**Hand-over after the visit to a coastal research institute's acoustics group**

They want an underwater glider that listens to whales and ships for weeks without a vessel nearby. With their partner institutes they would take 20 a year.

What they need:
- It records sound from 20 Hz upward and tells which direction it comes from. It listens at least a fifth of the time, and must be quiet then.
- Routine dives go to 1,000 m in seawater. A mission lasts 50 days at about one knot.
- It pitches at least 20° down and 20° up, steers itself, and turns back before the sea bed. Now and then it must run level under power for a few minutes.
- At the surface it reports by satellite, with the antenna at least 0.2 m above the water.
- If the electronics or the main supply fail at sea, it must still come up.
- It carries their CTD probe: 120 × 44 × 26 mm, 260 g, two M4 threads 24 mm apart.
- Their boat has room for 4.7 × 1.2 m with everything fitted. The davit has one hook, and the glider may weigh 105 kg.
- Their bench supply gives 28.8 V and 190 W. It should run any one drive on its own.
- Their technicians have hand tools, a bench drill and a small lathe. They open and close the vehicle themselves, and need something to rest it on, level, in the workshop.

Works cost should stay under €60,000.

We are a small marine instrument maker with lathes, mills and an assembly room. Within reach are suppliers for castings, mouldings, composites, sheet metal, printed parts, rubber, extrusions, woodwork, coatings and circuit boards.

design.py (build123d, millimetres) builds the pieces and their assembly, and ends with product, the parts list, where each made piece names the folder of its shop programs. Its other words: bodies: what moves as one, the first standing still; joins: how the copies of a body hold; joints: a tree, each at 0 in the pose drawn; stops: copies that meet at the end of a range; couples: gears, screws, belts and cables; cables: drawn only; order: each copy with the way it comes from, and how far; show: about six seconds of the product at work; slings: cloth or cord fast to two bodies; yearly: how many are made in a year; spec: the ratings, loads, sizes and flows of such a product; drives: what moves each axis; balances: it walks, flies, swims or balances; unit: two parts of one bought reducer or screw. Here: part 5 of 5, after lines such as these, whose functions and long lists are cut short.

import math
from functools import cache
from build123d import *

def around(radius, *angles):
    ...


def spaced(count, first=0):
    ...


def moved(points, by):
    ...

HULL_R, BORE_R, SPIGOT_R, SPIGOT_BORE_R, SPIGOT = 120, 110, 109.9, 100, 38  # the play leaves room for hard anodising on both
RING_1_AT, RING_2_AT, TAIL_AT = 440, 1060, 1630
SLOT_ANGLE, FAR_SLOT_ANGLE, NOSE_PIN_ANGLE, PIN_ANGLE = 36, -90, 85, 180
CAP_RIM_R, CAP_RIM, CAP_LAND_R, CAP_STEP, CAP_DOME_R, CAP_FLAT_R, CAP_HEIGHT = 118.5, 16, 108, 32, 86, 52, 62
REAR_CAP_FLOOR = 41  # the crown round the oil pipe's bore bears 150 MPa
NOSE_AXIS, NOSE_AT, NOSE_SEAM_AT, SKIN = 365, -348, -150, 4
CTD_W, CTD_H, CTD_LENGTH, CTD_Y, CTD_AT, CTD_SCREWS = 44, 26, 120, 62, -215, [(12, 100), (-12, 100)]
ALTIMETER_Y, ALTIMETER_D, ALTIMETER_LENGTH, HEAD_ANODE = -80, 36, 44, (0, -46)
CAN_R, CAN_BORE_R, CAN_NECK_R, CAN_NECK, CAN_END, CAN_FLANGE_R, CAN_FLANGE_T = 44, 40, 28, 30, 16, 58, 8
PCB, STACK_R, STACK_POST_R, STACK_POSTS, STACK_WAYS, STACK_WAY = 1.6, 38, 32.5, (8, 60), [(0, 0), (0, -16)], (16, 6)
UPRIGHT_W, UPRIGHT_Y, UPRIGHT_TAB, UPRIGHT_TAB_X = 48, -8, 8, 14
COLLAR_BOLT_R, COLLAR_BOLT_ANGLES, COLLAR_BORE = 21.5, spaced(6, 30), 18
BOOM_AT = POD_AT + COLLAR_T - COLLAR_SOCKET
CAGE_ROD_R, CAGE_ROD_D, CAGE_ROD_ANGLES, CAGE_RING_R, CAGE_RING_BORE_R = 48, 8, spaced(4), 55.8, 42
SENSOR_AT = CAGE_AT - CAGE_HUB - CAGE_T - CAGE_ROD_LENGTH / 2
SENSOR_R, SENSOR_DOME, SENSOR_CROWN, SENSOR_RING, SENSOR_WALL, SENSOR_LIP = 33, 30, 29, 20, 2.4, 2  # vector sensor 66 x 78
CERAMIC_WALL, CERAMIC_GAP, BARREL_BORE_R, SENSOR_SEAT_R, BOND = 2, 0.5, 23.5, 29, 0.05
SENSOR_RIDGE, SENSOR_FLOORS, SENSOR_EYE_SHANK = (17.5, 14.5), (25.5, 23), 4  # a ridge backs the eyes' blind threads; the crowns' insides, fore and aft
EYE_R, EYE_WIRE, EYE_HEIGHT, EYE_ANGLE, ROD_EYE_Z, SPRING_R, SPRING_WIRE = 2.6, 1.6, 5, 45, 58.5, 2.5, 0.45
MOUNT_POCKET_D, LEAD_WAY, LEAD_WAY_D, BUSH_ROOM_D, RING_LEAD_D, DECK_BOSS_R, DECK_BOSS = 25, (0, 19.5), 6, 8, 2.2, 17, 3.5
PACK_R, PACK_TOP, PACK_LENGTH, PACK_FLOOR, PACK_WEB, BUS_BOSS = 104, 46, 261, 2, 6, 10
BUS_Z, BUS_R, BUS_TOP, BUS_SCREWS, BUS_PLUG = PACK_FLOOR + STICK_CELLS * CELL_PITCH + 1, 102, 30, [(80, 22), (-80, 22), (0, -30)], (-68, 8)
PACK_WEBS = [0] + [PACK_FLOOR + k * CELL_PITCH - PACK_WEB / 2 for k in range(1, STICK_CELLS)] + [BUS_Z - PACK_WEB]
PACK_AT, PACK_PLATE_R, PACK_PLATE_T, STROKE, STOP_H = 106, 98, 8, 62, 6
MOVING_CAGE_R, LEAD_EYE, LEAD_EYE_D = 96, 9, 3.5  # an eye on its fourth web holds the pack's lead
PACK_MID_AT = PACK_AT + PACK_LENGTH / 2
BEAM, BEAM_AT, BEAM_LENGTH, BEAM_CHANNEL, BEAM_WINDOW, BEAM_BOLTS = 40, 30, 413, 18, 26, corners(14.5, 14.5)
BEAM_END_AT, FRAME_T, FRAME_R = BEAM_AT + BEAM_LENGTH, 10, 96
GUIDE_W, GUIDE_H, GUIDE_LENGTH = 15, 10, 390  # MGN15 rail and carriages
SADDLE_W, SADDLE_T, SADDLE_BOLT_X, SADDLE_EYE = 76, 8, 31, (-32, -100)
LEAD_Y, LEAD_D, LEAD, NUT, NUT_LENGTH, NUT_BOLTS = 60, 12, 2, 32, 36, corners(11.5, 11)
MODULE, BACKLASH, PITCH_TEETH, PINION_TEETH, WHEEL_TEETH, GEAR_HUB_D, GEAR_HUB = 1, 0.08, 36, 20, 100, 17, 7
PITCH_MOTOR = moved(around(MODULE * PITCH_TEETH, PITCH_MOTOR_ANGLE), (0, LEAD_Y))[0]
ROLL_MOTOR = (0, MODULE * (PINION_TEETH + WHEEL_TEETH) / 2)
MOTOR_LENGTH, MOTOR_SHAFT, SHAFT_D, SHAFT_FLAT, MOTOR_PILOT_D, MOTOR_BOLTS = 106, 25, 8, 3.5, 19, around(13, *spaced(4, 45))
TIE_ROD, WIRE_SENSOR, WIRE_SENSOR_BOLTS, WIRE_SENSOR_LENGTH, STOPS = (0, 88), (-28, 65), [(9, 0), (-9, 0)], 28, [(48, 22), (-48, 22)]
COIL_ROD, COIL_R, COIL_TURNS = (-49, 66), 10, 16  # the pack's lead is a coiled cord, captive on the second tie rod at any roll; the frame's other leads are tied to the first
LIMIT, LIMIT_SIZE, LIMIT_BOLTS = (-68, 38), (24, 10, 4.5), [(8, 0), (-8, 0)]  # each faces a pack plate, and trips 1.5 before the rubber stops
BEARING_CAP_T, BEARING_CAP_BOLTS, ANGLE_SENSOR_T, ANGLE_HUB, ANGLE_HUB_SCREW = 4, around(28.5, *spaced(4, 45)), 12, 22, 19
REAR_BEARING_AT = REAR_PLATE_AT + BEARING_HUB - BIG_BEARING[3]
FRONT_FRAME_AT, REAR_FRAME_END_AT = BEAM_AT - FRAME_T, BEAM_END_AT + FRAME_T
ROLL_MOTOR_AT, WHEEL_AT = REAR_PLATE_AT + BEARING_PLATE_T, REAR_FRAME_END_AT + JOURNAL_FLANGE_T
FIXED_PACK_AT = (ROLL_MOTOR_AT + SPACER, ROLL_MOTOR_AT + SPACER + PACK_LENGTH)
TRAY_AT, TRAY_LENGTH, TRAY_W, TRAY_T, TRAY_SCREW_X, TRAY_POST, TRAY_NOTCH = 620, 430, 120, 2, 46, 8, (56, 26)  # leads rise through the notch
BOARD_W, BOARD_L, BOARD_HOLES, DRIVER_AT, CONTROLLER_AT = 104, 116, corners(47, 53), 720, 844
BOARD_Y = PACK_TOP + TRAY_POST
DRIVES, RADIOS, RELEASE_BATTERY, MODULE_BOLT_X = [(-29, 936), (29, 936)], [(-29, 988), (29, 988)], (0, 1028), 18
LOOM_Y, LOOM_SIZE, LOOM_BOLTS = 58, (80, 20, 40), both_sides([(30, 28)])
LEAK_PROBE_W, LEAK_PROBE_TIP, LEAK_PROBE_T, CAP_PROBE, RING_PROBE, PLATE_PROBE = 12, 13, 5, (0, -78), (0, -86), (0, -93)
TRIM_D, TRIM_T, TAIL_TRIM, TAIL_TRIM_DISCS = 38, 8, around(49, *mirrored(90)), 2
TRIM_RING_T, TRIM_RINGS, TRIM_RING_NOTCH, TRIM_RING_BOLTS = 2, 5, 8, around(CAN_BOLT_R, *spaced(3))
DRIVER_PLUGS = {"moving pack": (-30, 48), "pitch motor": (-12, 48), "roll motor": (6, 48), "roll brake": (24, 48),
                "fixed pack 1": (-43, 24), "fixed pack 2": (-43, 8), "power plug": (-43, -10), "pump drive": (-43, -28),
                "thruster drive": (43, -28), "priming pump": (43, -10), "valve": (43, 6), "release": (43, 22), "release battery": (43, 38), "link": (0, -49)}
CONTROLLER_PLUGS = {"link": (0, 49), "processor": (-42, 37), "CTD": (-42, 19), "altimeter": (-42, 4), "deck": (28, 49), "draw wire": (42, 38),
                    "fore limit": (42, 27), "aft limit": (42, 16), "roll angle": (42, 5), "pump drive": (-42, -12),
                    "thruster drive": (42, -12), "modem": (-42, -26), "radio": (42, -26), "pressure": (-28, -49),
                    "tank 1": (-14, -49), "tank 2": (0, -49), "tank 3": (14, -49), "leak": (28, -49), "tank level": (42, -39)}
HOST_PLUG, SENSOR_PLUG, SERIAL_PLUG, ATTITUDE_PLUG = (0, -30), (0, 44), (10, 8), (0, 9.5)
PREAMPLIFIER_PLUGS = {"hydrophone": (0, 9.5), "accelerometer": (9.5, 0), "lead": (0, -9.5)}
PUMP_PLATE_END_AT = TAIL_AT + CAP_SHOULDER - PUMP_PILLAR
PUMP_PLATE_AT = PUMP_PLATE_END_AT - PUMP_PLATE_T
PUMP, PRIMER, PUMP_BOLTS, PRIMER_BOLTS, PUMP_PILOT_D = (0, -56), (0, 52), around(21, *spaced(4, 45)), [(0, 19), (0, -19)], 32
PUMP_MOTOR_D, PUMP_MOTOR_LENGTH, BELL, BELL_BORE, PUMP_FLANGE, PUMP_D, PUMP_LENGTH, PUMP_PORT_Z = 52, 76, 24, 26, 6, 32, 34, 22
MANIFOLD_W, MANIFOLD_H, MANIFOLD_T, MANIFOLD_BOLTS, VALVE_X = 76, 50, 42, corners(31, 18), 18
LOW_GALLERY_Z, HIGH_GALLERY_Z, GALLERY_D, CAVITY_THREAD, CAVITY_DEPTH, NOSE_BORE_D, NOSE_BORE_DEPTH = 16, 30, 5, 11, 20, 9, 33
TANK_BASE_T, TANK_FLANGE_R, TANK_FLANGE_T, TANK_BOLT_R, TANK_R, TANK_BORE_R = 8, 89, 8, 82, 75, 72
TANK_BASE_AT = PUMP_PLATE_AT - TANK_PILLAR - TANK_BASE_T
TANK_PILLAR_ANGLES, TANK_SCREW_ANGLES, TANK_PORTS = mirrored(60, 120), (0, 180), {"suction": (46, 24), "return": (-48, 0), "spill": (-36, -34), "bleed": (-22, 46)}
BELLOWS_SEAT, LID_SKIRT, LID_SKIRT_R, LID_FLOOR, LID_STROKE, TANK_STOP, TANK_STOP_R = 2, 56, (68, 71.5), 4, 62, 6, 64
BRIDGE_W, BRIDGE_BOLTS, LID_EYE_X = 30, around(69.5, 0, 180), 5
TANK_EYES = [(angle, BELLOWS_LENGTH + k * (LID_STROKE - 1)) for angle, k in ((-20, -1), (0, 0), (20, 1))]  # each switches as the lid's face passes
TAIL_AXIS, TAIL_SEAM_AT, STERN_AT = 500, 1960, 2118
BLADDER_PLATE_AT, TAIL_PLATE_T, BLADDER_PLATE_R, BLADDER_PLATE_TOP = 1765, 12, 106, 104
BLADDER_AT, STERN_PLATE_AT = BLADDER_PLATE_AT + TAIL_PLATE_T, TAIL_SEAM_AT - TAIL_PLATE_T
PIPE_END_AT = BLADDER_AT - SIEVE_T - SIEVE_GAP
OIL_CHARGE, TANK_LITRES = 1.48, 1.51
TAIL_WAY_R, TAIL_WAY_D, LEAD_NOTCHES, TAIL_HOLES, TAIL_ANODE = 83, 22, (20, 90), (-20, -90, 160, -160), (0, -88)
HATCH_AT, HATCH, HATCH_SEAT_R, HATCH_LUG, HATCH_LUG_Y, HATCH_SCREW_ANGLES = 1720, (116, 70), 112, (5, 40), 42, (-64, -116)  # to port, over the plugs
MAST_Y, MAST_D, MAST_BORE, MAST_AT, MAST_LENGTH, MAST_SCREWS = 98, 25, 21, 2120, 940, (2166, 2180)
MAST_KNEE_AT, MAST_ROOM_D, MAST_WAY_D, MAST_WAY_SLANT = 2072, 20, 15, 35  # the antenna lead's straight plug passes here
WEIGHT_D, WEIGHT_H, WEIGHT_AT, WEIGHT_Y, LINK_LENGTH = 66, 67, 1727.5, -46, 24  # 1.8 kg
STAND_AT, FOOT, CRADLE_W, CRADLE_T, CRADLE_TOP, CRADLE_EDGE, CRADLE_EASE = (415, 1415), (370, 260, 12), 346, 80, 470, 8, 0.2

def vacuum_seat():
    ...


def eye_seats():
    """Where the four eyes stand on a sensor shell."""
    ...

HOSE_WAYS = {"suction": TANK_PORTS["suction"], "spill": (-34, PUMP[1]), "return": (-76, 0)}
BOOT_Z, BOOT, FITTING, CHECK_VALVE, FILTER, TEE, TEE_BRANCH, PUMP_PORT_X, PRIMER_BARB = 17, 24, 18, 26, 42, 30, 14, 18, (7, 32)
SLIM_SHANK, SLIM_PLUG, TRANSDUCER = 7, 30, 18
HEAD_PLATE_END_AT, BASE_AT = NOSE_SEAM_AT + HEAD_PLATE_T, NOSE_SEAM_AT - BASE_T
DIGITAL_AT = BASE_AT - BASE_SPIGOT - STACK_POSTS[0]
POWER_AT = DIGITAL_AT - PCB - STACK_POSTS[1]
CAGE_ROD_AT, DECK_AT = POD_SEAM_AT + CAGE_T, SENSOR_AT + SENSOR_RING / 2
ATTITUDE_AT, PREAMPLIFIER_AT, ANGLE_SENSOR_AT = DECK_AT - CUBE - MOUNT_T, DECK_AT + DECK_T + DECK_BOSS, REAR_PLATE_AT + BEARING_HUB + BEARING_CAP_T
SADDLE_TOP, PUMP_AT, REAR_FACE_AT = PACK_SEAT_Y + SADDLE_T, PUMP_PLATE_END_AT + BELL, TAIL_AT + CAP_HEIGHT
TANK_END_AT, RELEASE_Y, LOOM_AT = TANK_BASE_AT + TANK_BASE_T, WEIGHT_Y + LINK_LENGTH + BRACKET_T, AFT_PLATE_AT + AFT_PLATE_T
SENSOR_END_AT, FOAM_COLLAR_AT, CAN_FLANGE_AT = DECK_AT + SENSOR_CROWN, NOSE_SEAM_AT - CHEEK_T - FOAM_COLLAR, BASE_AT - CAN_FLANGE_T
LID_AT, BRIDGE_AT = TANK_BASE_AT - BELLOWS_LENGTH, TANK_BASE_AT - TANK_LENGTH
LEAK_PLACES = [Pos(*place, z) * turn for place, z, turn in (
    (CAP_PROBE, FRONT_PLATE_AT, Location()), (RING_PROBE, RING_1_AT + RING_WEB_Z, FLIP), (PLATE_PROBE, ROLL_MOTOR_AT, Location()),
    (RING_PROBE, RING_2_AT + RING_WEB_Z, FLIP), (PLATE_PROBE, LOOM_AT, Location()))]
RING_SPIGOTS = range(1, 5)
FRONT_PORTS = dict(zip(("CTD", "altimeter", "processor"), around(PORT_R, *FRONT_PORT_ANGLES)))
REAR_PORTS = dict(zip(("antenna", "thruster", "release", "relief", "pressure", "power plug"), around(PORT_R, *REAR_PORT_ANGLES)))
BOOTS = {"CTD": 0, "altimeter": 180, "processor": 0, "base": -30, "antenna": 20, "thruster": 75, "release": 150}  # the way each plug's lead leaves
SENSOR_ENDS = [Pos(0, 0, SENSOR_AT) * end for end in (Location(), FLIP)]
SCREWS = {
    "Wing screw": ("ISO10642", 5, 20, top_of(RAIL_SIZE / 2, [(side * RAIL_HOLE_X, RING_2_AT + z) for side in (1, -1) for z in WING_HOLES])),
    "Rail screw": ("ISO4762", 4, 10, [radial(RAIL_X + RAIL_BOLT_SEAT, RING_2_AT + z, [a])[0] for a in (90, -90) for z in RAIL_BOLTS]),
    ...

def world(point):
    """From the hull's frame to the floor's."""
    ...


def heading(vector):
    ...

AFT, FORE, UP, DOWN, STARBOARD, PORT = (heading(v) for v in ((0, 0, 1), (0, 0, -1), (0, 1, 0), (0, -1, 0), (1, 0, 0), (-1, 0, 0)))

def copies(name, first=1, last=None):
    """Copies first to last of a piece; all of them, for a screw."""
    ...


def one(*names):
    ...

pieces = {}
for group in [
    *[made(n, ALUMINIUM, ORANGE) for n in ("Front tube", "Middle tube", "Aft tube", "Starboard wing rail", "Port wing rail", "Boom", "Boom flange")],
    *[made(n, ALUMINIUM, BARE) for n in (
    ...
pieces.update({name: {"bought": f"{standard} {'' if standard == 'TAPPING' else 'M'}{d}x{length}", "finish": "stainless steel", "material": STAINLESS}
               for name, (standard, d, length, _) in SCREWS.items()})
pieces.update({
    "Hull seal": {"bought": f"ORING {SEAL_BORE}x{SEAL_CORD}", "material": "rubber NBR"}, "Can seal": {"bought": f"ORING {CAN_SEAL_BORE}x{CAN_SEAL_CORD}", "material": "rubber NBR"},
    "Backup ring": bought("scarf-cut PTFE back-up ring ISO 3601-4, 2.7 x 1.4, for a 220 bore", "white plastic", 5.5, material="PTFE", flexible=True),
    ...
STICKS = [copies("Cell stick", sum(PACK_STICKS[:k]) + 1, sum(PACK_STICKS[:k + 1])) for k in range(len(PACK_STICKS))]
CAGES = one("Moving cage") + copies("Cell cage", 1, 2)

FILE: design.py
bodies = {
    "stands": copies("Foot board", 1, 2) + copies("Cradle", 1, 2) + copies("Stand angle", 1, 8) + copies("Foot screw") + copies("Cradle screw"),
    "roll frame": one("Beam", "Front frame plate", "Rear frame plate", "Front journal", "Rear journal", "Beam conduit", "Guide rail", "Roll wheel", "Angle sensor rotor",
                      "Front journal liner", "Rear journal liner", "Pitch gearmotor", "Draw wire sensor", "Hub screw")
    + copies("Roll bearing inner ring", 1, 2) + copies("Circlip", 1, 2) + copies("Screw bearing outer ring", 1, 2) + copies("Limit switch", 1, 2)
    + copies("Tie rod", 1, 2) + copies("Rubber stop", 1, 4) + [c for n in ("Guide screw", "Front journal screw", "Rear journal screw", "Tie rod screw", "Frame screw", "Limit screw") for c in copies(n)],
    "moving pack": one("Saddle", "Moving cage", "Bus board", "Lead nut", "Draw wire eye") + STICKS[0] + copies("Carriage", 1, 2) + copies("Pack plate", 1, 2)
    + copies("Pack rod", 1, 3) + copies("Pack screw", 1, 6) + copies("Bus board screw", 1, 3) + [c for n in ("Carriage screw", "Saddle screw", "Nut screw") for c in copies(n)],
    "lead screw": one("Lead screw", "Pitch gear", "Set screw") + copies("Screw bearing inner ring", 1, 2),
    "pitch motor shaft": ["Pitch gearmotor shaft-1", "Pitch gear-2", "Set screw-2"],
    "roll motor shaft": ["Roll gearmotor shaft-1", "Roll pinion-1", "Set screw-3"],
    "pump shaft": one("Pump motor rotor", "Coupling", "Plunger pump shaft") + copies("Hub screw", 2, 3),
    "tank lid": ["Tank lid-1", "Draw wire eye-2", *copies("Wear ring", 1, 2)],
    "propeller": one("Thruster shaft", "Propeller", "Propeller nut"),
}

joins = [
    *[[f"Clocking pin-{k}", holder, "press"] for k, holder in enumerate(("Front cap-1", "Joining ring-1", "Joining ring-2", "Rear cap-1"), 1)],
    *[[f"Boom flange-{k}", "Boom-1", "glue"] for k in (1, 2)],
    *[[c, "Sensor deck-1", "glue"] for c in one("Fore sensor shell", "Aft sensor shell", "Hydrophone ring", "Lead liner")],
    *[[f"Sensor eye-{k}", "Aft sensor shell-1" if k < 5 else "Fore sensor shell-1", "glue"] for k in range(1, 9)],
    *[[f"Suspension spring-{k}", f"{eye}-{k}", "linked"] for k in range(1, 9) for eye in ("Sensor eye", "Cage eye")],
    *[["Analogue board-1", c, "solder"] for c in one("Digital board", "Power board")],
    *[[stick, f"Bus board-{k}", "solder"] for k, sticks in enumerate(STICKS, 1) for stick in sticks],
    *[[stick, holder, "glue"] for holder, sticks in zip(CAGES, STICKS) for stick in sticks],  # so the bus board bears no weight
    *[[c, "Tray-1", "press"] for c in copies("Board standoff", 1, 8)], *[[c, "Tail fairing-1", "press"] for c in copies("Hatch insert", 1, 2)],
    *[[f"Rubber stop-{k}", "Front frame plate-1" if k < 3 else "Rear frame plate-1", "glue"] for k in range(1, 5)],
    ["Roll bearing outer ring-2", "Rear bearing plate-1", "press"],
    ["Roll bearing inner ring-1", "Front journal-1", "press"], ["Roll bearing inner ring-2", "Rear journal-1", "press"],
    *[[c, "Lead screw-1", "press"] for c in copies("Screw bearing inner ring", 1, 2)],
    ["Lead bush-1", "Sensor deck-1", "snap"], *[[c, "Pump plate-1", "snap"] for c in copies("Hose bush", 1, 3)],
    *[[f"{n} journal liner-1", f"{n} journal-1", "glue"] for n in ("Front", "Rear")], ["Beam conduit-1", "Beam-1", "glue"],
    ["Fin-1", "Tail cone-1", "glue"], *[[c, "Mast-1", "glue"] for c in one("Mast plug", "Antenna", "Radome")], ["Bellows-1", "Tank lid-1", "glue"],
]


def joint(name, kind, on, moves, point, **more):
    return {"name": name, "type": kind, "on": on, "moves": moves, "at": world(point), "axis": AFT, **more}


def run(d, finish, *points, body="hull"):
    """A cable or hose along straights, bent to a little over three diameters. A name among the points hands it over to that body."""
    marks = []
    for point in points:
        if isinstance(point, str):
            body = point
        else:
            marks.append((body, Vector(*point)))
    through = [[marks[0][0], marks[0][1], (marks[1][1] - marks[0][1]).normalized()]]
    for (_, a), (owner, b), (_, c) in zip(marks, marks[1:], marks[2:]):
        before, after = (b - a).normalized(), (c - b).normalized()
        reach = 3.2 * d * math.tan(math.radians(before.get_angle(after)) / 2)
        through += [[owner, b - before * reach, before], [owner, b + after * reach, after]] if reach > 0.5 else [[owner, b, after]]
    through.append([marks[-1][0], marks[-1][1], (marks[-1][1] - marks[-2][1]).normalized()])
    return {"d": d, "finish": finish, "through": [[owner, world(tuple(point)), heading(tuple(way))] for owner, point, way in through]}


def plug(board, name, height):
    """The last two points of a lead that comes down from height onto its socket on the tray."""
    (x, y), z = (DRIVER_PLUGS[name], DRIVER_AT) if board == "driver" else (CONTROLLER_PLUGS[name], CONTROLLER_AT)
    return (x, height, z - y), (x, BOARD_Y + PCB, z - y)


def module_plug(place, dx, dz, height):
    return (place[0] + dx, height, place[1] + dz), (place[0] + dx, PACK_TOP + TRAY_T + 16, place[1] + dz)


def from_journal(lane, board, name):
    """From the rear journal's bore, along the fixed pack's notch, and up through the tray's notch."""
    (x, y), z, height = JOURNAL_LANES[lane], TRAY_AT + 2.6 * lane, (74 if board == "driver" else 88) + lane % 3 * 3
    return ["hull", (x, y, ANGLE_SENSOR_AT + 50), (x, y, z), (2 * x, height, z), *plug(board, name, height)]


def from_roll_frame(lane, x, y):
    """Down the rear frame plate, in at the beam's window, and aft through the journal."""
    (u, v), z = JOURNAL_LANES[lane], BEAM_END_AT - STOP_H / 2
    return [(x, y, z), (x, v, z), (u, v, z), (u, v, REAR_FRAME_END_AT)]


def along_tie_rod(x, start):
    return [(x, TIE_ROD[1], BEAM_AT + start), (x, TIE_ROD[1], BEAM_END_AT - STOP_H / 2)]


def through_beam(lane, name):
    """From a connector in the front cap, round a loop that lets the cap come off, and aft through the beam."""
    (x, y), (u, v), z = FRONT_PORTS[name], JOURNAL_LANES[lane], 2.5 * lane - 36
    start = math.degrees(math.atan2(x, y))
    return [(x, y, 14 - CAP_HEIGHT), *[(*p, z) for p in [(x, y), *around(42, start + 90, start + 180, start + 270), (u, v)]], (u, v, PACK_MID_AT)]


def loom(d, finish, start, angle, lane, end):
    """Two leads: along the aft tube's wall, if an angle is given, and through a slack loop to the loom plug, and from its socket over the tray."""
    u, wall = 6 * lane, [] if angle is None else [(*around(LANE_R, angle)[0], BRIDGE_AT - 10)]
    slack = [(u, y, RING_2_AT + z) for y, z in ((40, 158), (-60, 146), (-60, 114), (LOOM_Y, 98))]
    return [run(d, finish, *start, *wall, *slack, (u, LOOM_Y, LOOM_AT + LOOM_SIZE[2])),
            run(d, finish, (u, LOOM_Y, LOOM_AT), (u, LOOM_Y, RING_2_AT + 14), (u, end[0][1], TRAY_AT + TRAY_LENGTH - 4), *end)]


def from_rear_cap(name, angle, start=REAR_FACE_AT - 14):
    return [(*REAR_PORTS[name], start), (*REAR_PORTS[name], TAIL_AT + 17), (*around(LANE_R, angle)[0], TAIL_AT - 16)]


def boot(place, z, name, reach=BOOT):
    return (*moved(around(reach, BOOTS[name]), place)[0], z)


def to_preamplifier(name, lane, start):
    """From an element in the deck's barrel, through the bush, and down onto its socket."""
    top, socket = DECK_AT + SENSOR_RIDGE[1] - 1, PREAMPLIFIER_PLUGS[name]
    return run(1, SIGNAL, start, (*lane, start[2]), (*lane, top), (*socket, top), (*socket, PREAMPLIFIER_AT + PCB))


def coil(start, end):
    """The corners of a lead that is wound round the cord rod; it rises on the port side at start, and leaves downward on the other at end."""
    count = 4 * COIL_TURNS + 2
    return [(*p, start + (end - start) * k / (count - 1)) for k, p in enumerate(moved(around(COIL_R * math.sqrt(2), *range(-45, 90 * count - 45, 90)), COIL_ROD))]


def probe_lead(k, side, reach=18):
    """The first two points of a lead that leaves leak probe k sideways."""
    _, y, z = (LEAK_PLACES[k - 1] * Pos(0, 0, LEAK_PROBE_T / 2)).position
    return [(side * x, y, z) for x in (LEAK_PROBE_W / 2, reach)]


def bus_plug(pack, height):
    return [(BUS_PLUG[0], y, pack + BUS_Z + PCB + 2.5) for y in (BUS_PLUG[1], height)]


JOURNAL_LANES, LANE_R, TAIL_WAYS = around(5, *spaced(8, 45)) + [(0, 0)], 95, around(TAIL_WAY_R, *LEAD_NOTCHES)
LEAD_EYE_Y, COIL = PACK_TOP + LEAD_EYE / 2, coil(PACK_AT + PACK_WEBS[3] - 12, BEAM_END_AT - STOP_H / 2)
PROBE_AT = {k: probe_lead(k, 1)[0][2] for k in range(1, len(LEAK_PLACES) + 1)}
POWER, SIGNAL, SEA, HOSE = "red plastic", "grey plastic", "black rubber", "#c9a65a plastic"
FRONT_BOOT_AT, REAR_BOOT_AT, BASE_BOOT_AT = -CAP_HEIGHT - BOOT_Z, REAR_FACE_AT + BOOT_Z, NOSE_SEAM_AT + BOOT_Z
PORT_AT, HIGH_AT, LOW_AT = PUMP_AT + PUMP_PORT_Z, PUMP_PLATE_END_AT + HIGH_GALLERY_Z, PUMP_PLATE_END_AT + LOW_GALLERY_Z
BARB_AT, BRAKE_AT = PUMP_PLATE_END_AT + PRIMER_BARB[1], ROLL_MOTOR_AT + MOTOR_LENGTH
# Supply: 19 strings of 28.8 V in three packs, 7.1 kWh; each pack through its 5 A fuse -> power plug (main switch and stop) -> 15 A fuse on the driver board.
#   60 days allow 4.9 W: pumping takes 1.4, control, trim, probes and radios 0.8, and the acoustic set 2.6, as it listens for a quarter of the time.
#   28.8 V, 9 A peak: H-bridges for the pitch (1.2 A, held to 0.58 A, which its stops and bearings bear) and roll (0.6 A) gearmotors; switches for the roll brake (0.13 A), priming pump (0.4 A)
#       and solenoid valve (0.35 A), each behind a 1 A fuse; the brushless drives of the pump (6.5 A) and thruster (5 A), never both at once;
#       the link cable (2 A fuse) to the controller board, which switches 0.4 A on to the processor. 5 V, 0.1 A on the driver board: gate buffers and motor encoders.
#   7.2 V, 1 A from the release battery: the burn link, which conducts only in seawater. A switch in each of its leads closes unless the controller holds it open.
#   12 V, 0.2 A from the controller board: CTD probe and altimeter, each with its own switch and serial port.
#   5 V, 1 A from the controller board: modem, GPS and radio unit (each switched), limit switches and tank sensors (digital inputs).
#   3.3 V, 0.2 A from the controller board: microcontroller, compass, tilt sensor and barometer; the two draw-wire, roll angle and pressure sensors and leak probes (analogue inputs).
#   In the processor can: 5 V, 1.8 A from the power board to the analogue and digital boards, and down the sensor lead to the preamplifier and the attitude board.
#       Of that lead's twelve poles, eight are analogue, with their own feed, returns and screen; the attitude board's feed and serial line lie outside the screen, and have plugs of their own.
#   On deck, a shore lead takes the power plug's place under the hatch, and reads the recordings out over USB.
cables = [
    # Vector sensor and head
    to_preamplifier("hydrophone", (0, LEAD_WAY[1] + 1.2), (0, SENSOR_R - CERAMIC_WALL, SENSOR_AT)),
    to_preamplifier("accelerometer", (1.2, LEAD_WAY[1]), (1.2, 10, SENSOR_AT)),
    run(1.2, SIGNAL, (*ATTITUDE_PLUG, ATTITUDE_AT - PCB - 1.5), (-1.2, LEAD_WAY[1], ATTITUDE_AT - PCB - 1.5), (-1.2, LEAD_WAY[1], DECK_AT + 11), (-1.2, 0, DECK_AT + 18), (-1.2, 0, SENSOR_END_AT - SLIM_SHANK)),
    run(1.2, SIGNAL, *[(*PREAMPLIFIER_PLUGS["lead"], z) for z in (PREAMPLIFIER_AT + PCB, DECK_AT + 16)], (0, 0, DECK_AT + 18), (0, 0, SENSOR_END_AT - SLIM_SHANK)),
    # The sensor lead has a plug at each end, and lies slack enough in the boom to be unplugged; in the can, a loop lets the can slide off its boards.
    run(2, SEA, (0, 0, SENSOR_END_AT + SLIM_PLUG), (0, 0, SENSOR_AT + 73), (0, 7, SENSOR_AT + 83), (0, 0, SENSOR_AT + 93), (0, 0, BOOM_AT + 8),
        *[(0, 7 * (-1) ** k, BOOM_AT + 20 * k) for k in range(1, 19)], (0, 0, NOSE_AT - 12), (0, 0, NOSE_AT + CAN_NECK - SLIM_PLUG)),
    run(2, SIGNAL, (0, 0, NOSE_AT + CAN_NECK + SLIM_SHANK), (0, 0, POWER_AT - 44), *[(*p, POWER_AT - 42 + 4 * k) for k, p in enumerate(around(26, *spaced(4)))], (0, 0, POWER_AT - 26),
        (0, 0, DIGITAL_AT - PCB - SENSOR_PLUG[1]), (0, UPRIGHT_Y, DIGITAL_AT - PCB - SENSOR_PLUG[1])),
    run(1.2, SIGNAL, (2, 0, NOSE_AT + CAN_NECK + SLIM_SHANK), (2, 0, POWER_AT - 42), *[(*p, POWER_AT - 40 + 4 * k) for k, p in enumerate(around(26, *spaced(4)))], (2, 0, POWER_AT - 24),
        (2, 0, POWER_AT + 6), (SERIAL_PLUG[0], 0, POWER_AT + 14), *[(SERIAL_PLUG[0], y, DIGITAL_AT - PCB - SERIAL_PLUG[1]) for y in (0, UPRIGHT_Y)]),
    run(2, SIGNAL, (0, 0, BASE_AT), (0, 0, BASE_AT - 6), (*STACK_WAYS[1], BASE_AT - 17), (*STACK_WAYS[1], DIGITAL_AT - 18), (*HOST_PLUG, DIGITAL_AT - 18), (*HOST_PLUG, DIGITAL_AT - PCB)),
    run(4, SEA, boot((0, 0), BASE_BOOT_AT, "base"), boot((0, 0), BASE_BOOT_AT, "base", 42), boot(FRONT_PORTS["processor"], FRONT_BOOT_AT, "processor", 46), boot(FRONT_PORTS["processor"], FRONT_BOOT_AT, "processor")),
    run(4, SEA, (0, CTD_Y + 13, CTD_AT + CTD_LENGTH), (0, CTD_Y + 13, FRONT_BOOT_AT), boot(FRONT_PORTS["CTD"], FRONT_BOOT_AT, "CTD")),
    run(4, SEA, (0, ALTIMETER_Y, HEAD_PLATE_END_AT + ALTIMETER_LENGTH), (0, ALTIMETER_Y, FRONT_BOOT_AT), boot(FRONT_PORTS["altimeter"], FRONT_BOOT_AT, "altimeter", 44),
        boot(FRONT_PORTS["altimeter"], FRONT_BOOT_AT, "altimeter")),
    *[run(3, SIGNAL, *through_beam(lane, name), *from_journal(lane, "controller", name)) for lane, name in ((0, "CTD"), (2, "altimeter"), (3, "processor"))],
    # Roll frame
    run(3, POWER, *bus_plug(PACK_AT, LEAD_EYE_Y), (BUS_PLUG[0], LEAD_EYE_Y, COIL[0][2]), COIL[0], "roll frame", *COIL[1:], *from_roll_frame(4, *COIL[-1][:2])[1:],
        *from_journal(4, "driver", "moving pack"), body="moving pack"),
    run(3, POWER, *[(*PITCH_MOTOR, BEAM_AT + MOTOR_LENGTH + z) for z in (0, 10)], *along_tie_rod(5.6, MOTOR_LENGTH + 30), *from_roll_frame(1, *PITCH_MOTOR),
        *from_journal(1, "driver", "pitch motor"), body="roll frame"),
    run(2, SIGNAL, *[(WIRE_SENSOR[0] + 6, WIRE_SENSOR[1] + 12, BEAM_AT + WIRE_SENSOR_LENGTH + z) for z in (0, 10)], *along_tie_rod(-5.1, 60), *from_roll_frame(7, -24, 76),
        *from_journal(7, "controller", "draw wire"), body="roll frame"),
    run(2, SIGNAL, *[(x, y, BEAM_AT + STOP_H / 2) for x, y in ((LIMIT[0], LIMIT[1] + LIMIT_SIZE[1] / 2), (LIMIT[0], 60), (-44, 84))], *along_tie_rod(-7.2, STOP_H / 2),
        *from_roll_frame(6, -27.5, 78), *from_journal(6, "controller", "fore limit"), body="roll frame"),
    run(2, SIGNAL, (LIMIT[0] + LIMIT_SIZE[0] / 2, LIMIT[1], BEAM_END_AT - STOP_H / 2), *from_roll_frame(5, -31, LIMIT[1]), *from_journal(5, "controller", "aft limit"), body="roll frame"),
    run(0.6, "steel", (SADDLE_EYE[0], SADDLE_TOP + EYE_HEIGHT + 4, BEAM_AT + WIRE_SENSOR_LENGTH), "moving pack", (SADDLE_EYE[0], SADDLE_TOP + EYE_HEIGHT, PACK_MID_AT + SADDLE_EYE[1] - EYE_R - 1), body="roll frame"),
    # Middle compartment
    run(3, POWER, (0, ROLL_MOTOR[1] + 15, BRAKE_AT - 8), (0, 98, BRAKE_AT - 8), *plug("driver", "roll motor", 98)),
    run(2, POWER, (0, ROLL_MOTOR[1] + 15.5, BRAKE_AT + 10), (0, 92, BRAKE_AT + 10), *plug("driver", "roll brake", 92)),
    run(2, SIGNAL, (14, 15, ANGLE_SENSOR_AT + ANGLE_SENSOR_T), (14, 15, TRAY_AT - 4), (18, 84, TRAY_AT - 4), *plug("controller", "roll angle", 84)),
    *[run(3, POWER, *bus_plug(z, 70), *plug("driver", f"fixed pack {k}", 74)) for k, z in enumerate(FIXED_PACK_AT, 1)],
    run(2, SIGNAL, *plug("driver", "link", 72)[::-1], *plug("controller", "link", 72)),
    *[run(3, POWER, *plug("driver", name, 80)[::-1], *module_plug(place, 0, -14, 80)) for name, place in zip(("pump drive", "thruster drive"), DRIVES)],
    *[run(2, SIGNAL, *plug("controller", name, 75)[::-1], *module_plug(place, math.copysign(18, place[0]), -14, 75))
      for name, place in zip(("pump drive", "thruster drive", "modem", "radio"), DRIVES + RADIOS)],
    run(2, SEA, *module_plug(RADIOS[0], 16, 0, 74)[::-1], *module_plug(RADIOS[1], -16, 0, 74)),
    # The five leak probes lie in parallel: the first comes through the beam, after a loop in the front cap, and the others are chained.
    run(2, SIGNAL, *probe_lead(1, 1), (45, -26, PROBE_AT[1]), *[(*p, -22) for p in [(45, -26), *around(42, 210, 300, 30), JOURNAL_LANES[8]]], (*JOURNAL_LANES[8], PACK_MID_AT),
        *from_journal(8, "controller", "leak")),
    run(2, SIGNAL, *probe_lead(2, 1), (40, -48, PROBE_AT[2]), (40, -48, PROBE_AT[3]), *probe_lead(3, 1)[::-1]),
    run(2, SIGNAL, *probe_lead(3, -1), (-34, -34, FIXED_PACK_AT[0] - 4), (-19.5, -19.5, FIXED_PACK_AT[0] - 4), (-19.5, -19.5, PROBE_AT[4]), *probe_lead(4, -1)[::-1]),
    run(2, SIGNAL, *probe_lead(4, 1), (16, -12, PROBE_AT[4]), (16, -12, PROBE_AT[5]), *probe_lead(5, 1)[::-1]),
    run(2, SIGNAL, *probe_lead(5, -1), (-14, -10, PROBE_AT[5]), (-14, -10, RING_2_AT + 4), (16, 72, RING_2_AT + 4), *plug("controller", "leak", 72)),
    *[run(1.4, POWER, *[(x + side, y, z) for x, y, z in (*module_plug(RELEASE_BATTERY, 22, 0, 95)[::-1], *plug("driver", "release battery", 88))]) for side in (1, -1)],
    # Aft compartment
    *loom(4, POWER, [(-PUMP_MOTOR_D / 2, PUMP[1], TANK_END_AT + 18), (*around(LANE_R, -126)[0], TANK_END_AT + 18)], -126, -5, module_plug(DRIVES[0], 0, 12, 82)),
    *loom(3, POWER, from_rear_cap("thruster", 52), 52, 4, module_plug(DRIVES[1], 0, 12, 82)),
    *loom(2, POWER, from_rear_cap("release", 66), 66, 5, plug("driver", "release", 86)),
    *loom(3, POWER, from_rear_cap("power plug", -48), -48, -3, plug("driver", "power plug", 86)),
    *loom(2, SIGNAL, [(x, y + 3, z) for x, y, z in from_rear_cap("power plug", -56)], -56, -6, plug("controller", "deck", 79)),
    *loom(3, SEA, from_rear_cap("antenna", 6), 6, 1, module_plug(RADIOS[1], 0, 12, 78)),
    *loom(2, SIGNAL, [*from_rear_cap("pressure", -100, TAIL_AT + REAR_CAP_FLOOR - TRANSDUCER), (*around(LANE_R, -100)[0], TANK_BASE_AT)], -100, -4, plug("controller", "pressure", 76)),
    *loom(2, POWER, [(*PRIMER, PUMP_PLATE_END_AT - 62), (*PRIMER, TANK_END_AT + 12), (*around(LANE_R, -10)[0], TANK_END_AT + 12)], -10, -1, plug("driver", "priming pump", 92)),
    *loom(2, POWER, [(x, y, PUMP_PLATE_END_AT - 36) for x, y in ((VALVE_X, 15), (VALVE_X, 25), *around(LANE_R, 38))], 38, 3, plug("driver", "valve", 89)),
    *[lead for k, (a, z) in enumerate(TANK_EYES[::-1], 1)
      for lead in loom(2, SIGNAL, [(*around(r, -a)[0], TANK_BASE_AT - z) for r in (TANK_R + 8, LANE_R)], -a, -a / 10, plug("controller", f"tank {k}", 73))],
    *loom(2, SIGNAL, [(15, 0, BRIDGE_AT + 10), (36, 0, BRIDGE_AT + 10), (36, 0, BRIDGE_AT - 14)], None, 6, plug("controller", "tank level", 73)),
    run(0.6, "steel", (LID_EYE_X, 0, BRIDGE_AT + WIRE_SENSOR_LENGTH), "tank lid", (LID_EYE_X, 0, LID_AT - LID_FLOOR - EYE_HEIGHT - EYE_R - 1)),
    # Oil: tank -> priming pump -> plunger pump -> filter -> check valve -> manifold; spill and return lines back to the tank
    run(6, HOSE, (*TANK_PORTS["suction"], TANK_END_AT + FITTING), (*TANK_PORTS["suction"], BARB_AT + 21), (PRIMER_BARB[0], PRIMER[1], BARB_AT + 21), (PRIMER_BARB[0], PRIMER[1], BARB_AT)),
    run(6, HOSE, (-PRIMER_BARB[0], PRIMER[1], BARB_AT), (-PRIMER_BARB[0], PRIMER[1], BARB_AT + 21), (-66, 20, PORT_AT), (-69, PUMP[1], PORT_AT), (-PUMP_PORT_X - TEE, PUMP[1], PORT_AT)),
    run(6, HOSE, (*HOSE_WAYS["spill"], PORT_AT - TEE_BRANCH), (*HOSE_WAYS["spill"], PUMP_PLATE_AT - 10), (*TANK_PORTS["spill"], TANK_END_AT + 38), (*TANK_PORTS["spill"], TANK_END_AT + CHECK_VALVE)),
    run(6, HOSE, (-MANIFOLD_W / 2 - FITTING, 0, LOW_AT), (*HOSE_WAYS["return"], LOW_AT), (*HOSE_WAYS["return"], PUMP_PLATE_AT - 14), (*TANK_PORTS["return"], TANK_END_AT + 32),
        (*TANK_PORTS["return"], TANK_END_AT + FITTING)),

    run(4, "stainless steel", (PUMP_PORT_X + FILTER, PUMP[1], PORT_AT), (78, PUMP[1], PORT_AT), (78, 0, HIGH_AT), (MANIFOLD_W / 2 + CHECK_VALVE, 0, HIGH_AT)),
    # Flooded tail. The antenna's low-loss coaxial lead has a bight in the cone, which lets its plug come out of the mast's socket.
    run(4, SEA, boot(REAR_PORTS["antenna"], REAR_BOOT_AT, "antenna"), boot(REAR_PORTS["antenna"], REAR_BOOT_AT, "antenna", 42), (*TAIL_WAYS[0], BLADDER_PLATE_AT - 14), (*TAIL_WAYS[0], BLADDER_AT + 24),
        (24, 62, STERN_PLATE_AT - 30), (18, 36, STERN_PLATE_AT - 4), (18, 32, TAIL_SEAM_AT + 104), (-14, 32, TAIL_SEAM_AT + 104), (-14, 32, TAIL_SEAM_AT + 22), (0, 60, TAIL_SEAM_AT + 22),
        (0, MAST_Y - 50 * math.tan(math.radians(MAST_WAY_SLANT)), MAST_KNEE_AT - 50), (0, MAST_Y, MAST_KNEE_AT), (0, MAST_Y, MAST_AT - SLIM_PLUG)),
    run(4, SEA, (0, MAST_Y, MAST_AT + SLIM_SHANK), (0, MAST_Y, MAST_AT + MAST_LENGTH - 20)),
    run(4, SEA, boot(REAR_PORTS["thruster"], REAR_BOOT_AT, "thruster"), boot(REAR_PORTS["thruster"], REAR_BOOT_AT, "thruster", 44), (*TAIL_WAYS[1], BLADDER_PLATE_AT - 14), (*TAIL_WAYS[1], BLADDER_AT + 24),
        (66, 0, STERN_PLATE_AT - 10), (0, 0, STERN_PLATE_AT - 10), (0, 0, TAIL_SEAM_AT)),
    run(2, SEA, boot(REAR_PORTS["release"], REAR_BOOT_AT, "release"), *[boot(REAR_PORTS["release"], z, "release", 33) for z in (REAR_BOOT_AT, WEIGHT_AT)],
        (34, WEIGHT_Y + 12, WEIGHT_AT), (6, WEIGHT_Y + 12, WEIGHT_AT)),
]


def step(names, way=None, travel=60, **more):
    return {"put": [names] if isinstance(names, str) else names, **({"from": way, "travel": travel} if way else {}), **more}


def axis_of(place):
    return heading(tuple((place * Pos(0, 0, 1)).position - place.position))


def drive_in(name, first=1, last=None):
    """Steps that put these screws in, each along its own axis."""
    ways = {}
    for copy in copies(name, first, last):
        place = SCREWS[name][3][int(copy.rpartition("-")[2]) - 1]
        ways.setdefault(tuple(axis_of(place)), []).append(copy)
    return [step(names, list(way), SCREWS[name][2] + 20) for way, names in ways.items()]


def beside_boom(name, way):
    """Steps for the screws of a boom flange, which come in from the side and then along the boom."""
    return [step(copy, path=[[30 * v for v in way], [200 * v for v in outward(a)]]) for copy, a in zip(copies(name), COLLAR_BOLT_ANGLES)]


def group(name, *steps):
    return {"group": name, "steps": [s for item in steps for s in (item if isinstance(item, list) else [item])]}


def outward(angle):
    return heading((*around(1, angle)[0], 0))


def seals(spigot, way):
    backups = [f"Backup ring-{2 * RING_SPIGOTS.index(spigot) + k}" for k in (1, 2) if spigot in RING_SPIGOTS]
    return [step(copy, way, 50) for copy in backups + [f"Hull seal-{2 * spigot + k}" for k in (1, 2)]]


def cord(spigot):
    return step(f"Locking cord-{spigot + 1}", in_place="threaded")


def pack(k):
    return group(f"pack {k}", step(CAGES[k - 1]), step(STICKS[k - 1], AFT, 270), step(f"Bus board-{k}", AFT), drive_in("Bus board screw", 3 * k - 2, 3 * k))


def anode(k, way):
    return [step(f"Anode-{k}", way), *drive_in("Anode screw", k, k)]


def leak_probe(k, way):
    return [step(f"Leak probe-{k}", way, 80), *drive_in("Leak probe screw", k, k)]


def eyes(first, end):
    return [step(f"Sensor eye-{first + k}", axis_of(end * place), 20) for k, place in enumerate(eye_seats())]


order = [
    pack(1), pack(2), pack(3),
    group("moving pack", step("@pack 1"), step(copies("Pack rod", 1, 3), AFT, 280), step("Pack plate-1", FORE), step("Pack plate-2", AFT), drive_in("Pack screw", 1, 6)),
    group("front frame plate", step("Front frame plate-1"), step(copies("Rubber stop", 1, 2), AFT),
          step(one("Draw wire sensor", "Limit switch"), AFT), drive_in("Frame screw", 5, 6), drive_in("Limit screw", 1, 2)),
    group("rear frame plate", step("Rear frame plate-1"), step(copies("Rubber stop", 3, 4), FORE),
          step("Limit switch-2", FORE), drive_in("Limit screw", 3, 4)),
    group("lead screw", step(one("Lead screw", "Lead nut")), step(["Screw bearing outer ring-1", "Screw bearing inner ring-1"], FORE),
          step(["Screw bearing outer ring-2", "Screw bearing inner ring-2"], AFT)),
    group("roll frame", step("Beam-1"), step("Beam conduit-1", DOWN), step(["Guide rail-1", *copies("Carriage", 1, 2)], UP), drive_in("Guide screw"), step("Saddle-1", UP), drive_in("Carriage screw"),
          step("@moving pack", DOWN, 200), drive_in("Saddle screw"), step("Draw wire eye-1", UP), step("@lead screw", UP), drive_in("Nut screw"),
          step("@front frame plate", FORE), step("Front journal-1", FORE), drive_in("Front journal screw"), step("Front journal liner-1", FORE),
          step(one("Pitch gearmotor", "Pitch gearmotor shaft"), path=[[0, 40, 0], [0, 0, 80]]),
          drive_in("Frame screw", 1, 4), step("Pitch gear-1", FORE), drive_in("Set screw", 1, 1), step("Pitch gear-2", FORE), drive_in("Set screw", 2),
          step("@rear frame plate", AFT), step("Rear journal-1", AFT), step("Roll wheel-1", AFT, 80), drive_in("Rear journal screw"), step("Rear journal liner-1", AFT, 100),
          step(copies("Tie rod", 1, 2), UP), drive_in("Tie rod screw"), step(["Roll bearing outer ring-1", "Roll bearing inner ring-1"], FORE), step("Circlip-1", FORE)),
    group("roll drive", step("Rear bearing plate-1"), step(["Roll bearing outer ring-2", "Roll bearing inner ring-2"], AFT), step(one("Roll gearmotor", "Roll gearmotor shaft"), AFT),
          drive_in("Roll motor screw"), step("Roll pinion-1", FORE), drive_in("Set screw", 3), step("Roll brake-1", AFT), drive_in("Brake screw"),
          step(copies("Long pack rod", 1, 3), AFT), drive_in("Pack screw", 7, 9)),
    group("tray", step("Tray-1"), step(copies("Board standoff", 1, 8), DOWN),
          step(copies("Brushless drive", 1, 2) + one("Satellite modem", "GPS and radio unit", "Release battery"), UP), drive_in("Module screw"),
          step(one("Driver board", "Controller board"), UP), drive_in("Board screw")),
    group("front cap", step("Front cap-1"), step("Clocking pin-1", outward(NOSE_PIN_ANGLE)), seals(0, AFT),
          step(copies("Bulkhead connector", 1, 2) + one("Processor connector"), FORE), anode(3, FORE), step("Front bearing plate-1", AFT),
          drive_in("Front plate screw"), leak_probe(1, AFT), drive_in("Head stud"), step(copies("Head rod", 1, 4), FORE)),
    group("second ring", step("Joining ring-2"), step("Clocking pin-3", DOWN), seals(3, FORE), seals(4, AFT), leak_probe(4, FORE)),
    group("pump set", step("Pump plate-1"), step(copies("Hose bush", 1, 3), FORE), step("Manifold-1", AFT), drive_in("Manifold screw"),
          step(one("Solenoid valve", "Relief valve"), FORE), step("Check valve-1", STARBOARD), step("Hose fitting-1", PORT),
          step(one("Pump motor", "Pump motor rotor"), FORE), step("Coupling-1", AFT), step("Bell housing-1", AFT), step(one("Plunger pump", "Plunger pump shaft"), AFT),
          drive_in("Pump screw"), drive_in("Hub screw", 2, 3),
          step("Oil filter-1", STARBOARD), step("Inlet tee-1", PORT), step("Priming pump-1", AFT, 100), drive_in("Priming pump screw"), step(copies("Tank pillar", 1, 4), FORE),
          drive_in("Pump plate screw", 5, 8)),
    group("tank lid", step("Tank lid-1"), step("Wear ring-1", AFT), step("Wear ring-2", FORE), step("Draw wire eye-2", FORE)),
    group("tank bridge", step("Tank bridge-1"), step("Draw wire sensor-2", AFT), drive_in("Bridge screw", 1, 2)),
    group("tank", step("Tank base-1"), step(["Hose fitting-2", "Hose fitting-3", "Check valve-2", "Bleed plug-1"], AFT), step("Bellows-1", FORE), step("@tank lid", FORE), step("Tank shell-1", FORE, 240),
          drive_in("Tank screw"), step("@tank bridge", FORE), drive_in("Bridge screw", 3, 4),
          [step(f"Tank sensor-{k}", outward(-a)) for k, (a, _) in enumerate(TANK_EYES, 1)]),
    group("oil pipe", step("Oil pipe-1"), step("Pipe seal-2", FORE, 100), step("Pipe seal-1", FORE), step("Pipe seal-3", AFT)),
    group("release", step("Release bracket-1"), step("Burn link-1", DOWN), drive_in("Burn link screw")),
    group("bladder", step("Bladder plate-1"), step("Weight chute-1", FORE), drive_in("Chute screw"), step("@release", UP), drive_in("Release bracket screw"),
          step("Bladder-1", AFT), step("Clamp ring-1", AFT, 170), drive_in("Clamp screw"),
          anode(2, AFT), step(copies("Stern rod", 1, 4), AFT), drive_in("Stern rod screw", 1, 4)),
    group("thruster", step("Stern plate-1"), step(one("Thruster", "Thruster shaft"), AFT), drive_in("Thruster screw")),
    group("rear cap", step("Rear cap-1"), step("Clocking pin-4", DOWN), seals(5, FORE), step(one("Coaxial connector", "Thruster connector", "Release connector", "Power plug", "Hull relief valve"), AFT),
          step("Vacuum valve-1", axis_of(vacuum_seat())), anode(4, AFT), step("Pressure sensor-1", FORE, 100), step("@oil pipe", AFT, 120),
          drive_in("Pillar stud"), step(copies("Pump pillar", 1, 4), FORE), step("@pump set", FORE, 100), drive_in("Pump plate screw", 1, 4), step("@tank", FORE), drive_in("Tank pillar screw"),
          drive_in("Tail stud"), step(copies("Tail rod", 1, 4), AFT), step("@bladder", AFT), drive_in("Bladder plate screw"), step("@thruster", AFT), drive_in("Stern rod screw", 5, 8)),
    group("aft section", step("@rear cap"), step("Aft tube-1", FORE, 420), cord(5)),
    group("processor can", step("Processor can-1"), step("Lead connector-1", FORE)),
    group("processor", step("Processor base-1"), step("Can seal-1", FORE), step("Processor connector-2", AFT), step(copies("Short brass pillar", 1, 3), FORE), step("Digital board-1", FORE),
          step(copies("Long brass pillar", 1, 3), FORE), step("Analogue board-1", FORE, 80), step("Power board-1", FORE), drive_in("Stack screw"), step("@processor can", FORE, 130)),
    group("CTD", step("CTD probe-1"), step("CTD bracket-1", DOWN), drive_in("CTD screw")),
    group("head", step("Head plate-1"), step("@processor", FORE), drive_in("Can screw"),
          step("@CTD", AFT, 100), drive_in("CTD bracket screw"), step("Altimeter-1", AFT), drive_in("Altimeter screw"),
          anode(1, AFT), step(copies("Foam block", 1, 2), AFT), step(copies("Foam block", 3, 4), AFT), step(copies("Foam washer", 1, 4), AFT), drive_in("Foam screw")),
    group("accelerometer", step("Accelerometer-1"), step("Sensor mount-1", FORE), drive_in("Mount screw"), step("Attitude board-1", FORE), drive_in("Attitude board screw")),
    group("sensor core", step("Sensor deck-1"), step("Lead bush-1", FORE), step("Lead liner-1", UP), step("Hydrophone ring-1", FORE), step("@accelerometer", FORE), drive_in("Deck screw"),
          step("Preamplifier board-1", AFT), drive_in("Preamplifier screw")),
    group("vector sensor", step("Aft sensor shell-1"), step("Lead connector-2", AFT), step("@sensor core", FORE),
          step("Fore sensor shell-1", FORE), eyes(1, SENSOR_ENDS[0]), eyes(5, SENSOR_ENDS[1])),
    *[group(f"cage rod {k + 1}", step(f"Cage rod-{k + 1}"), step([f"Cage eye-{k + 1}", f"Cage eye-{-k % 4 + 5}"], outward(a + 180), 20)) for k, a in enumerate(CAGE_ROD_ANGLES)],
    group("pod", step("Cage base-1"), anode(5, FORE), [step(f"@cage rod {k}", FORE) for k in range(1, 5)], drive_in("Cage screw", 1, 4), step("Cage ring-1", FORE),
          drive_in("Cage screw", 5, 8), step("@vector sensor", FORE, 170),
          step(copies("Suspension spring", 1, 8), in_place="opened"), step("Pod shell-1", AFT, 220), drive_in("Shell screw"), step("Pod dome-1", FORE), drive_in("Dome screw")),
    group("boom", step("Boom-1"), step("Boom flange-1", AFT), step("Boom flange-2", FORE), step("@pod", FORE), beside_boom("Pod screw", AFT)),
    group("tail fairing", step("Tail fairing-1"), [step(f"Hatch insert-{k}", outward(a)) for k, a in enumerate(HATCH_SCREW_ANGLES, 1)]),
    group("mast", step("Mast-1"), step("Mast plug-1", FORE, 120), step("Mast connector-1", FORE), step("Antenna-1", AFT), step("Radome-1", AFT, 170)),
    group("bail", step("Lifting bail-1"), step("Bail bar-1", AFT, 270)),
    # The hull is built and opened standing on end, so that the roll frame and the fixed packs put no bending on their bearing and rods.
    group("glider", step("Joining ring-1"), step("Clocking pin-2", DOWN), seals(1, FORE), seals(2, AFT), leak_probe(2, FORE),
          step("@roll drive", AFT, 100), drive_in("Rear plate screw"), leak_probe(3, AFT), step("@roll frame", FORE, 100),
          step("Circlip-2", AFT), step("Bearing cap-1", AFT, 150), step(one("Angle sensor", "Angle sensor rotor"), AFT, 150), drive_in("Bearing cap screw"), drive_in("Hub screw", 1, 1),
          step(copies("Pack spacer", 1, 3), AFT, 630), step("@pack 2", AFT, 600), step("@pack 3", AFT, 330), step(copies("Long pack spacer", 1, 3), AFT, 80), step("@tray", UP), drive_in("Tray screw"),
          step("Front tube-1", FORE, 480), cord(1), step("@front cap", FORE), cord(0), step("Middle tube-1", AFT, 660), cord(2), step("@second ring", AFT, 100), cord(3),
          step("Aft pack plate-1", AFT), drive_in("Aft plate screw"), leak_probe(5, AFT), step("Loom connector-1", AFT), drive_in("Loom screw"),
          step("@aft section", AFT, 100), cord(4),
          step("@head", FORE, 100), drive_in("Head plate screw"), [step(copy, FORE, 190) for copy in copies("Trim ring", 1, TRIM_RINGS)], drive_in("Head trim screw"),
          step(copies("Foam cheek", 1, 2), FORE, 200), step("Foam collar-1", FORE, 140), step(copies("Foam washer", 5, 8), FORE), drive_in("Cheek screw"),
          step("Nose sleeve-1", FORE, 360), drive_in("Sleeve screw"), step("Nose cone-1", FORE, 220), drive_in("Nose screw"), step("@boom", FORE), beside_boom("Collar screw", FORE),
          step("@tail fairing", AFT, 540), drive_in("Fairing screw"), step("Hatch-1", PORT), drive_in("Hatch screw"),
          [step(copies("Trim weight", 2 * k + 1, 2 * k + 2), AFT) for k in range(TAIL_TRIM_DISCS)], drive_in("Tail trim screw"),
          step("Tail cone-1", AFT, 210), drive_in("Cone screw"), step("Propeller-1", AFT), step("Propeller nut-1", AFT), step("Fin-1", UP),
          step("@bail", UP, 100), drive_in("Front bail screw"), drive_in("Rear bail screw"), step("@mast", AFT, 110), drive_in("Mast screw"), step("Drop weight-1", DOWN, 100),
          step("Starboard wing rail-1", STARBOARD), step("Port wing rail-1", PORT), drive_in("Rail screw"), step("Wing-1", STARBOARD), step("Wing-2", PORT), drive_in("Wing screw")),
    step(copies("Foot board", 1, 2)), step(copies("Cradle", 1, 2), UP), step(copies("Stand angle", 1, 8), UP), *drive_in("Foot screw"), *drive_in("Cradle screw"), step("@glider", UP, 300),
]


def lid(litres):
    """The tank lid's place with so much oil in the bladder."""
    return round(LID_STROKE * (1 - 2 * (OIL_CHARGE - litres) / TANK_LITRES))


def copies_in(steps):
    return [c for s in steps for c in (copies_in(s["steps"]) if "group" in s else s["put"]) if not c.startswith("@")]


bodies["hull"] = [c for c in copies_in(order) if not any(c in members for members in bodies.values())]

product = {
    "name": "Dolphin I acoustic underwater glider",
    "yearly": 20,
    "pieces": pieces,
    "bodies": bodies,
    "joins": joins,
    "joints": [
        joint("launch", "slide", "stands", "hull", (0, -HULL_R, sum(STAND_AT) / 2), axis=UP, range=[0, 150], loose=True),
        joint("roll", "hinge", "hull", "roll frame", (0, 0, REAR_BEARING_AT), range=[-90, 90]),
        joint("pitch", "slide", "roll frame", "moving pack", (0, BEAM / 2 + GUIDE_H / 2, PACK_MID_AT), range=[-STROKE, STROKE]),
        joint("lead screw", "hinge", "roll frame", "lead screw", (0, LEAD_Y, BEAM_AT)),
        joint("pitch motor", "hinge", "roll frame", "pitch motor shaft", (*PITCH_MOTOR, BEAM_AT)),
        joint("roll motor", "hinge", "hull", "roll motor shaft", (*ROLL_MOTOR, ROLL_MOTOR_AT)),
        joint("buoyancy", "slide", "hull", "tank lid", (0, 0, LID_AT), range=[-LID_STROKE, LID_STROKE], holds_by="load"),
        joint("pump", "hinge", "hull", "pump shaft", (*PUMP, PUMP_PLATE_AT)),
        joint("propeller", "hinge", "hull", "propeller", (0, 0, STERN_AT)),
    ],
    "stops": [
        {"joint": "pitch", "at": -STROKE, "between": ["Pack plate-1", "Rubber stop-1"]}, {"joint": "pitch", "at": STROKE, "between": ["Pack plate-2", "Rubber stop-3"]},
        {"joint": "buoyancy", "at": -LID_STROKE, "between": one("Tank lid", "Tank shell")}, {"joint": "buoyancy", "at": LID_STROKE, "between": one("Tank lid", "Tank base")},
    ],
    "couples": [
        {"follows": "roll motor", "drive": "roll", "ratio": -WHEEL_TEETH / PINION_TEETH, "between": one("Roll pinion", "Roll wheel")},
        {"follows": "lead screw", "drive": "pitch", "ratio": -360 / LEAD, "between": one("Lead screw", "Lead nut"), "unit": True},
        {"follows": "pitch motor", "drive": "lead screw", "ratio": -1, "between": ["Pitch gear-2", "Pitch gear-1"]},
    ],
    "drives": [
        {"joint": "roll", "by": one("Roll gearmotor", "Roll gearmotor shaft"), "rated": 8, "peak": 16, "speed": 10, "brake": True},
        {"joint": "pitch", "by": one("Pitch gearmotor", "Pitch gearmotor shaft"), "rated": 300, "peak": 600, "speed": 2.5},
        # The pump sends the tank's oil to the bladder; with the valve open, the hull's vacuum of 24 kPa draws it back.
        {"joint": "pump", "by": one("Pump motor", "Pump motor rotor"), "rated": 0.38, "peak": 0.8, "speed": 12000},
        {"joint": "propeller", "by": one("Thruster", "Thruster shaft"), "rated": 0.3, "peak": 0.5, "speed": 21000},
    ],
    "slings": [["Bellows-1", "hull", "tank lid"]],
    "balances": True,
    "cables": cables,
    "order": order,
    "show": [
        {"move": {"launch": 150}, "seconds": 0.6}, {"move": {"buoyancy": lid(0.05), "pitch": -STROKE}, "seconds": 1}, {"move": {"roll": 70}, "seconds": 0.7}, {"move": {"roll": -70}, "seconds": 1},
        {"move": {"roll": 0, "pump": 1800, "buoyancy": lid(1.05), "pitch": STROKE}, "seconds": 1.4}, {"move": {"propeller": 1440}, "seconds": 1},
        {"move": {"pump": 2520, "buoyancy": LID_STROKE, "pitch": -STROKE}, "seconds": 1.1},
    ],
    "spec": {"grams": 104000, "volts": 28.8, "watts": 190,
             "flows": [{"of": "hydraulic oil", "bar": 120, "in": world((MANIFOLD_W / 2 - 10, 0, HIGH_AT)), "out": world((0, 0, PIPE_END_AT - 2)), "bore": 4}]},
}
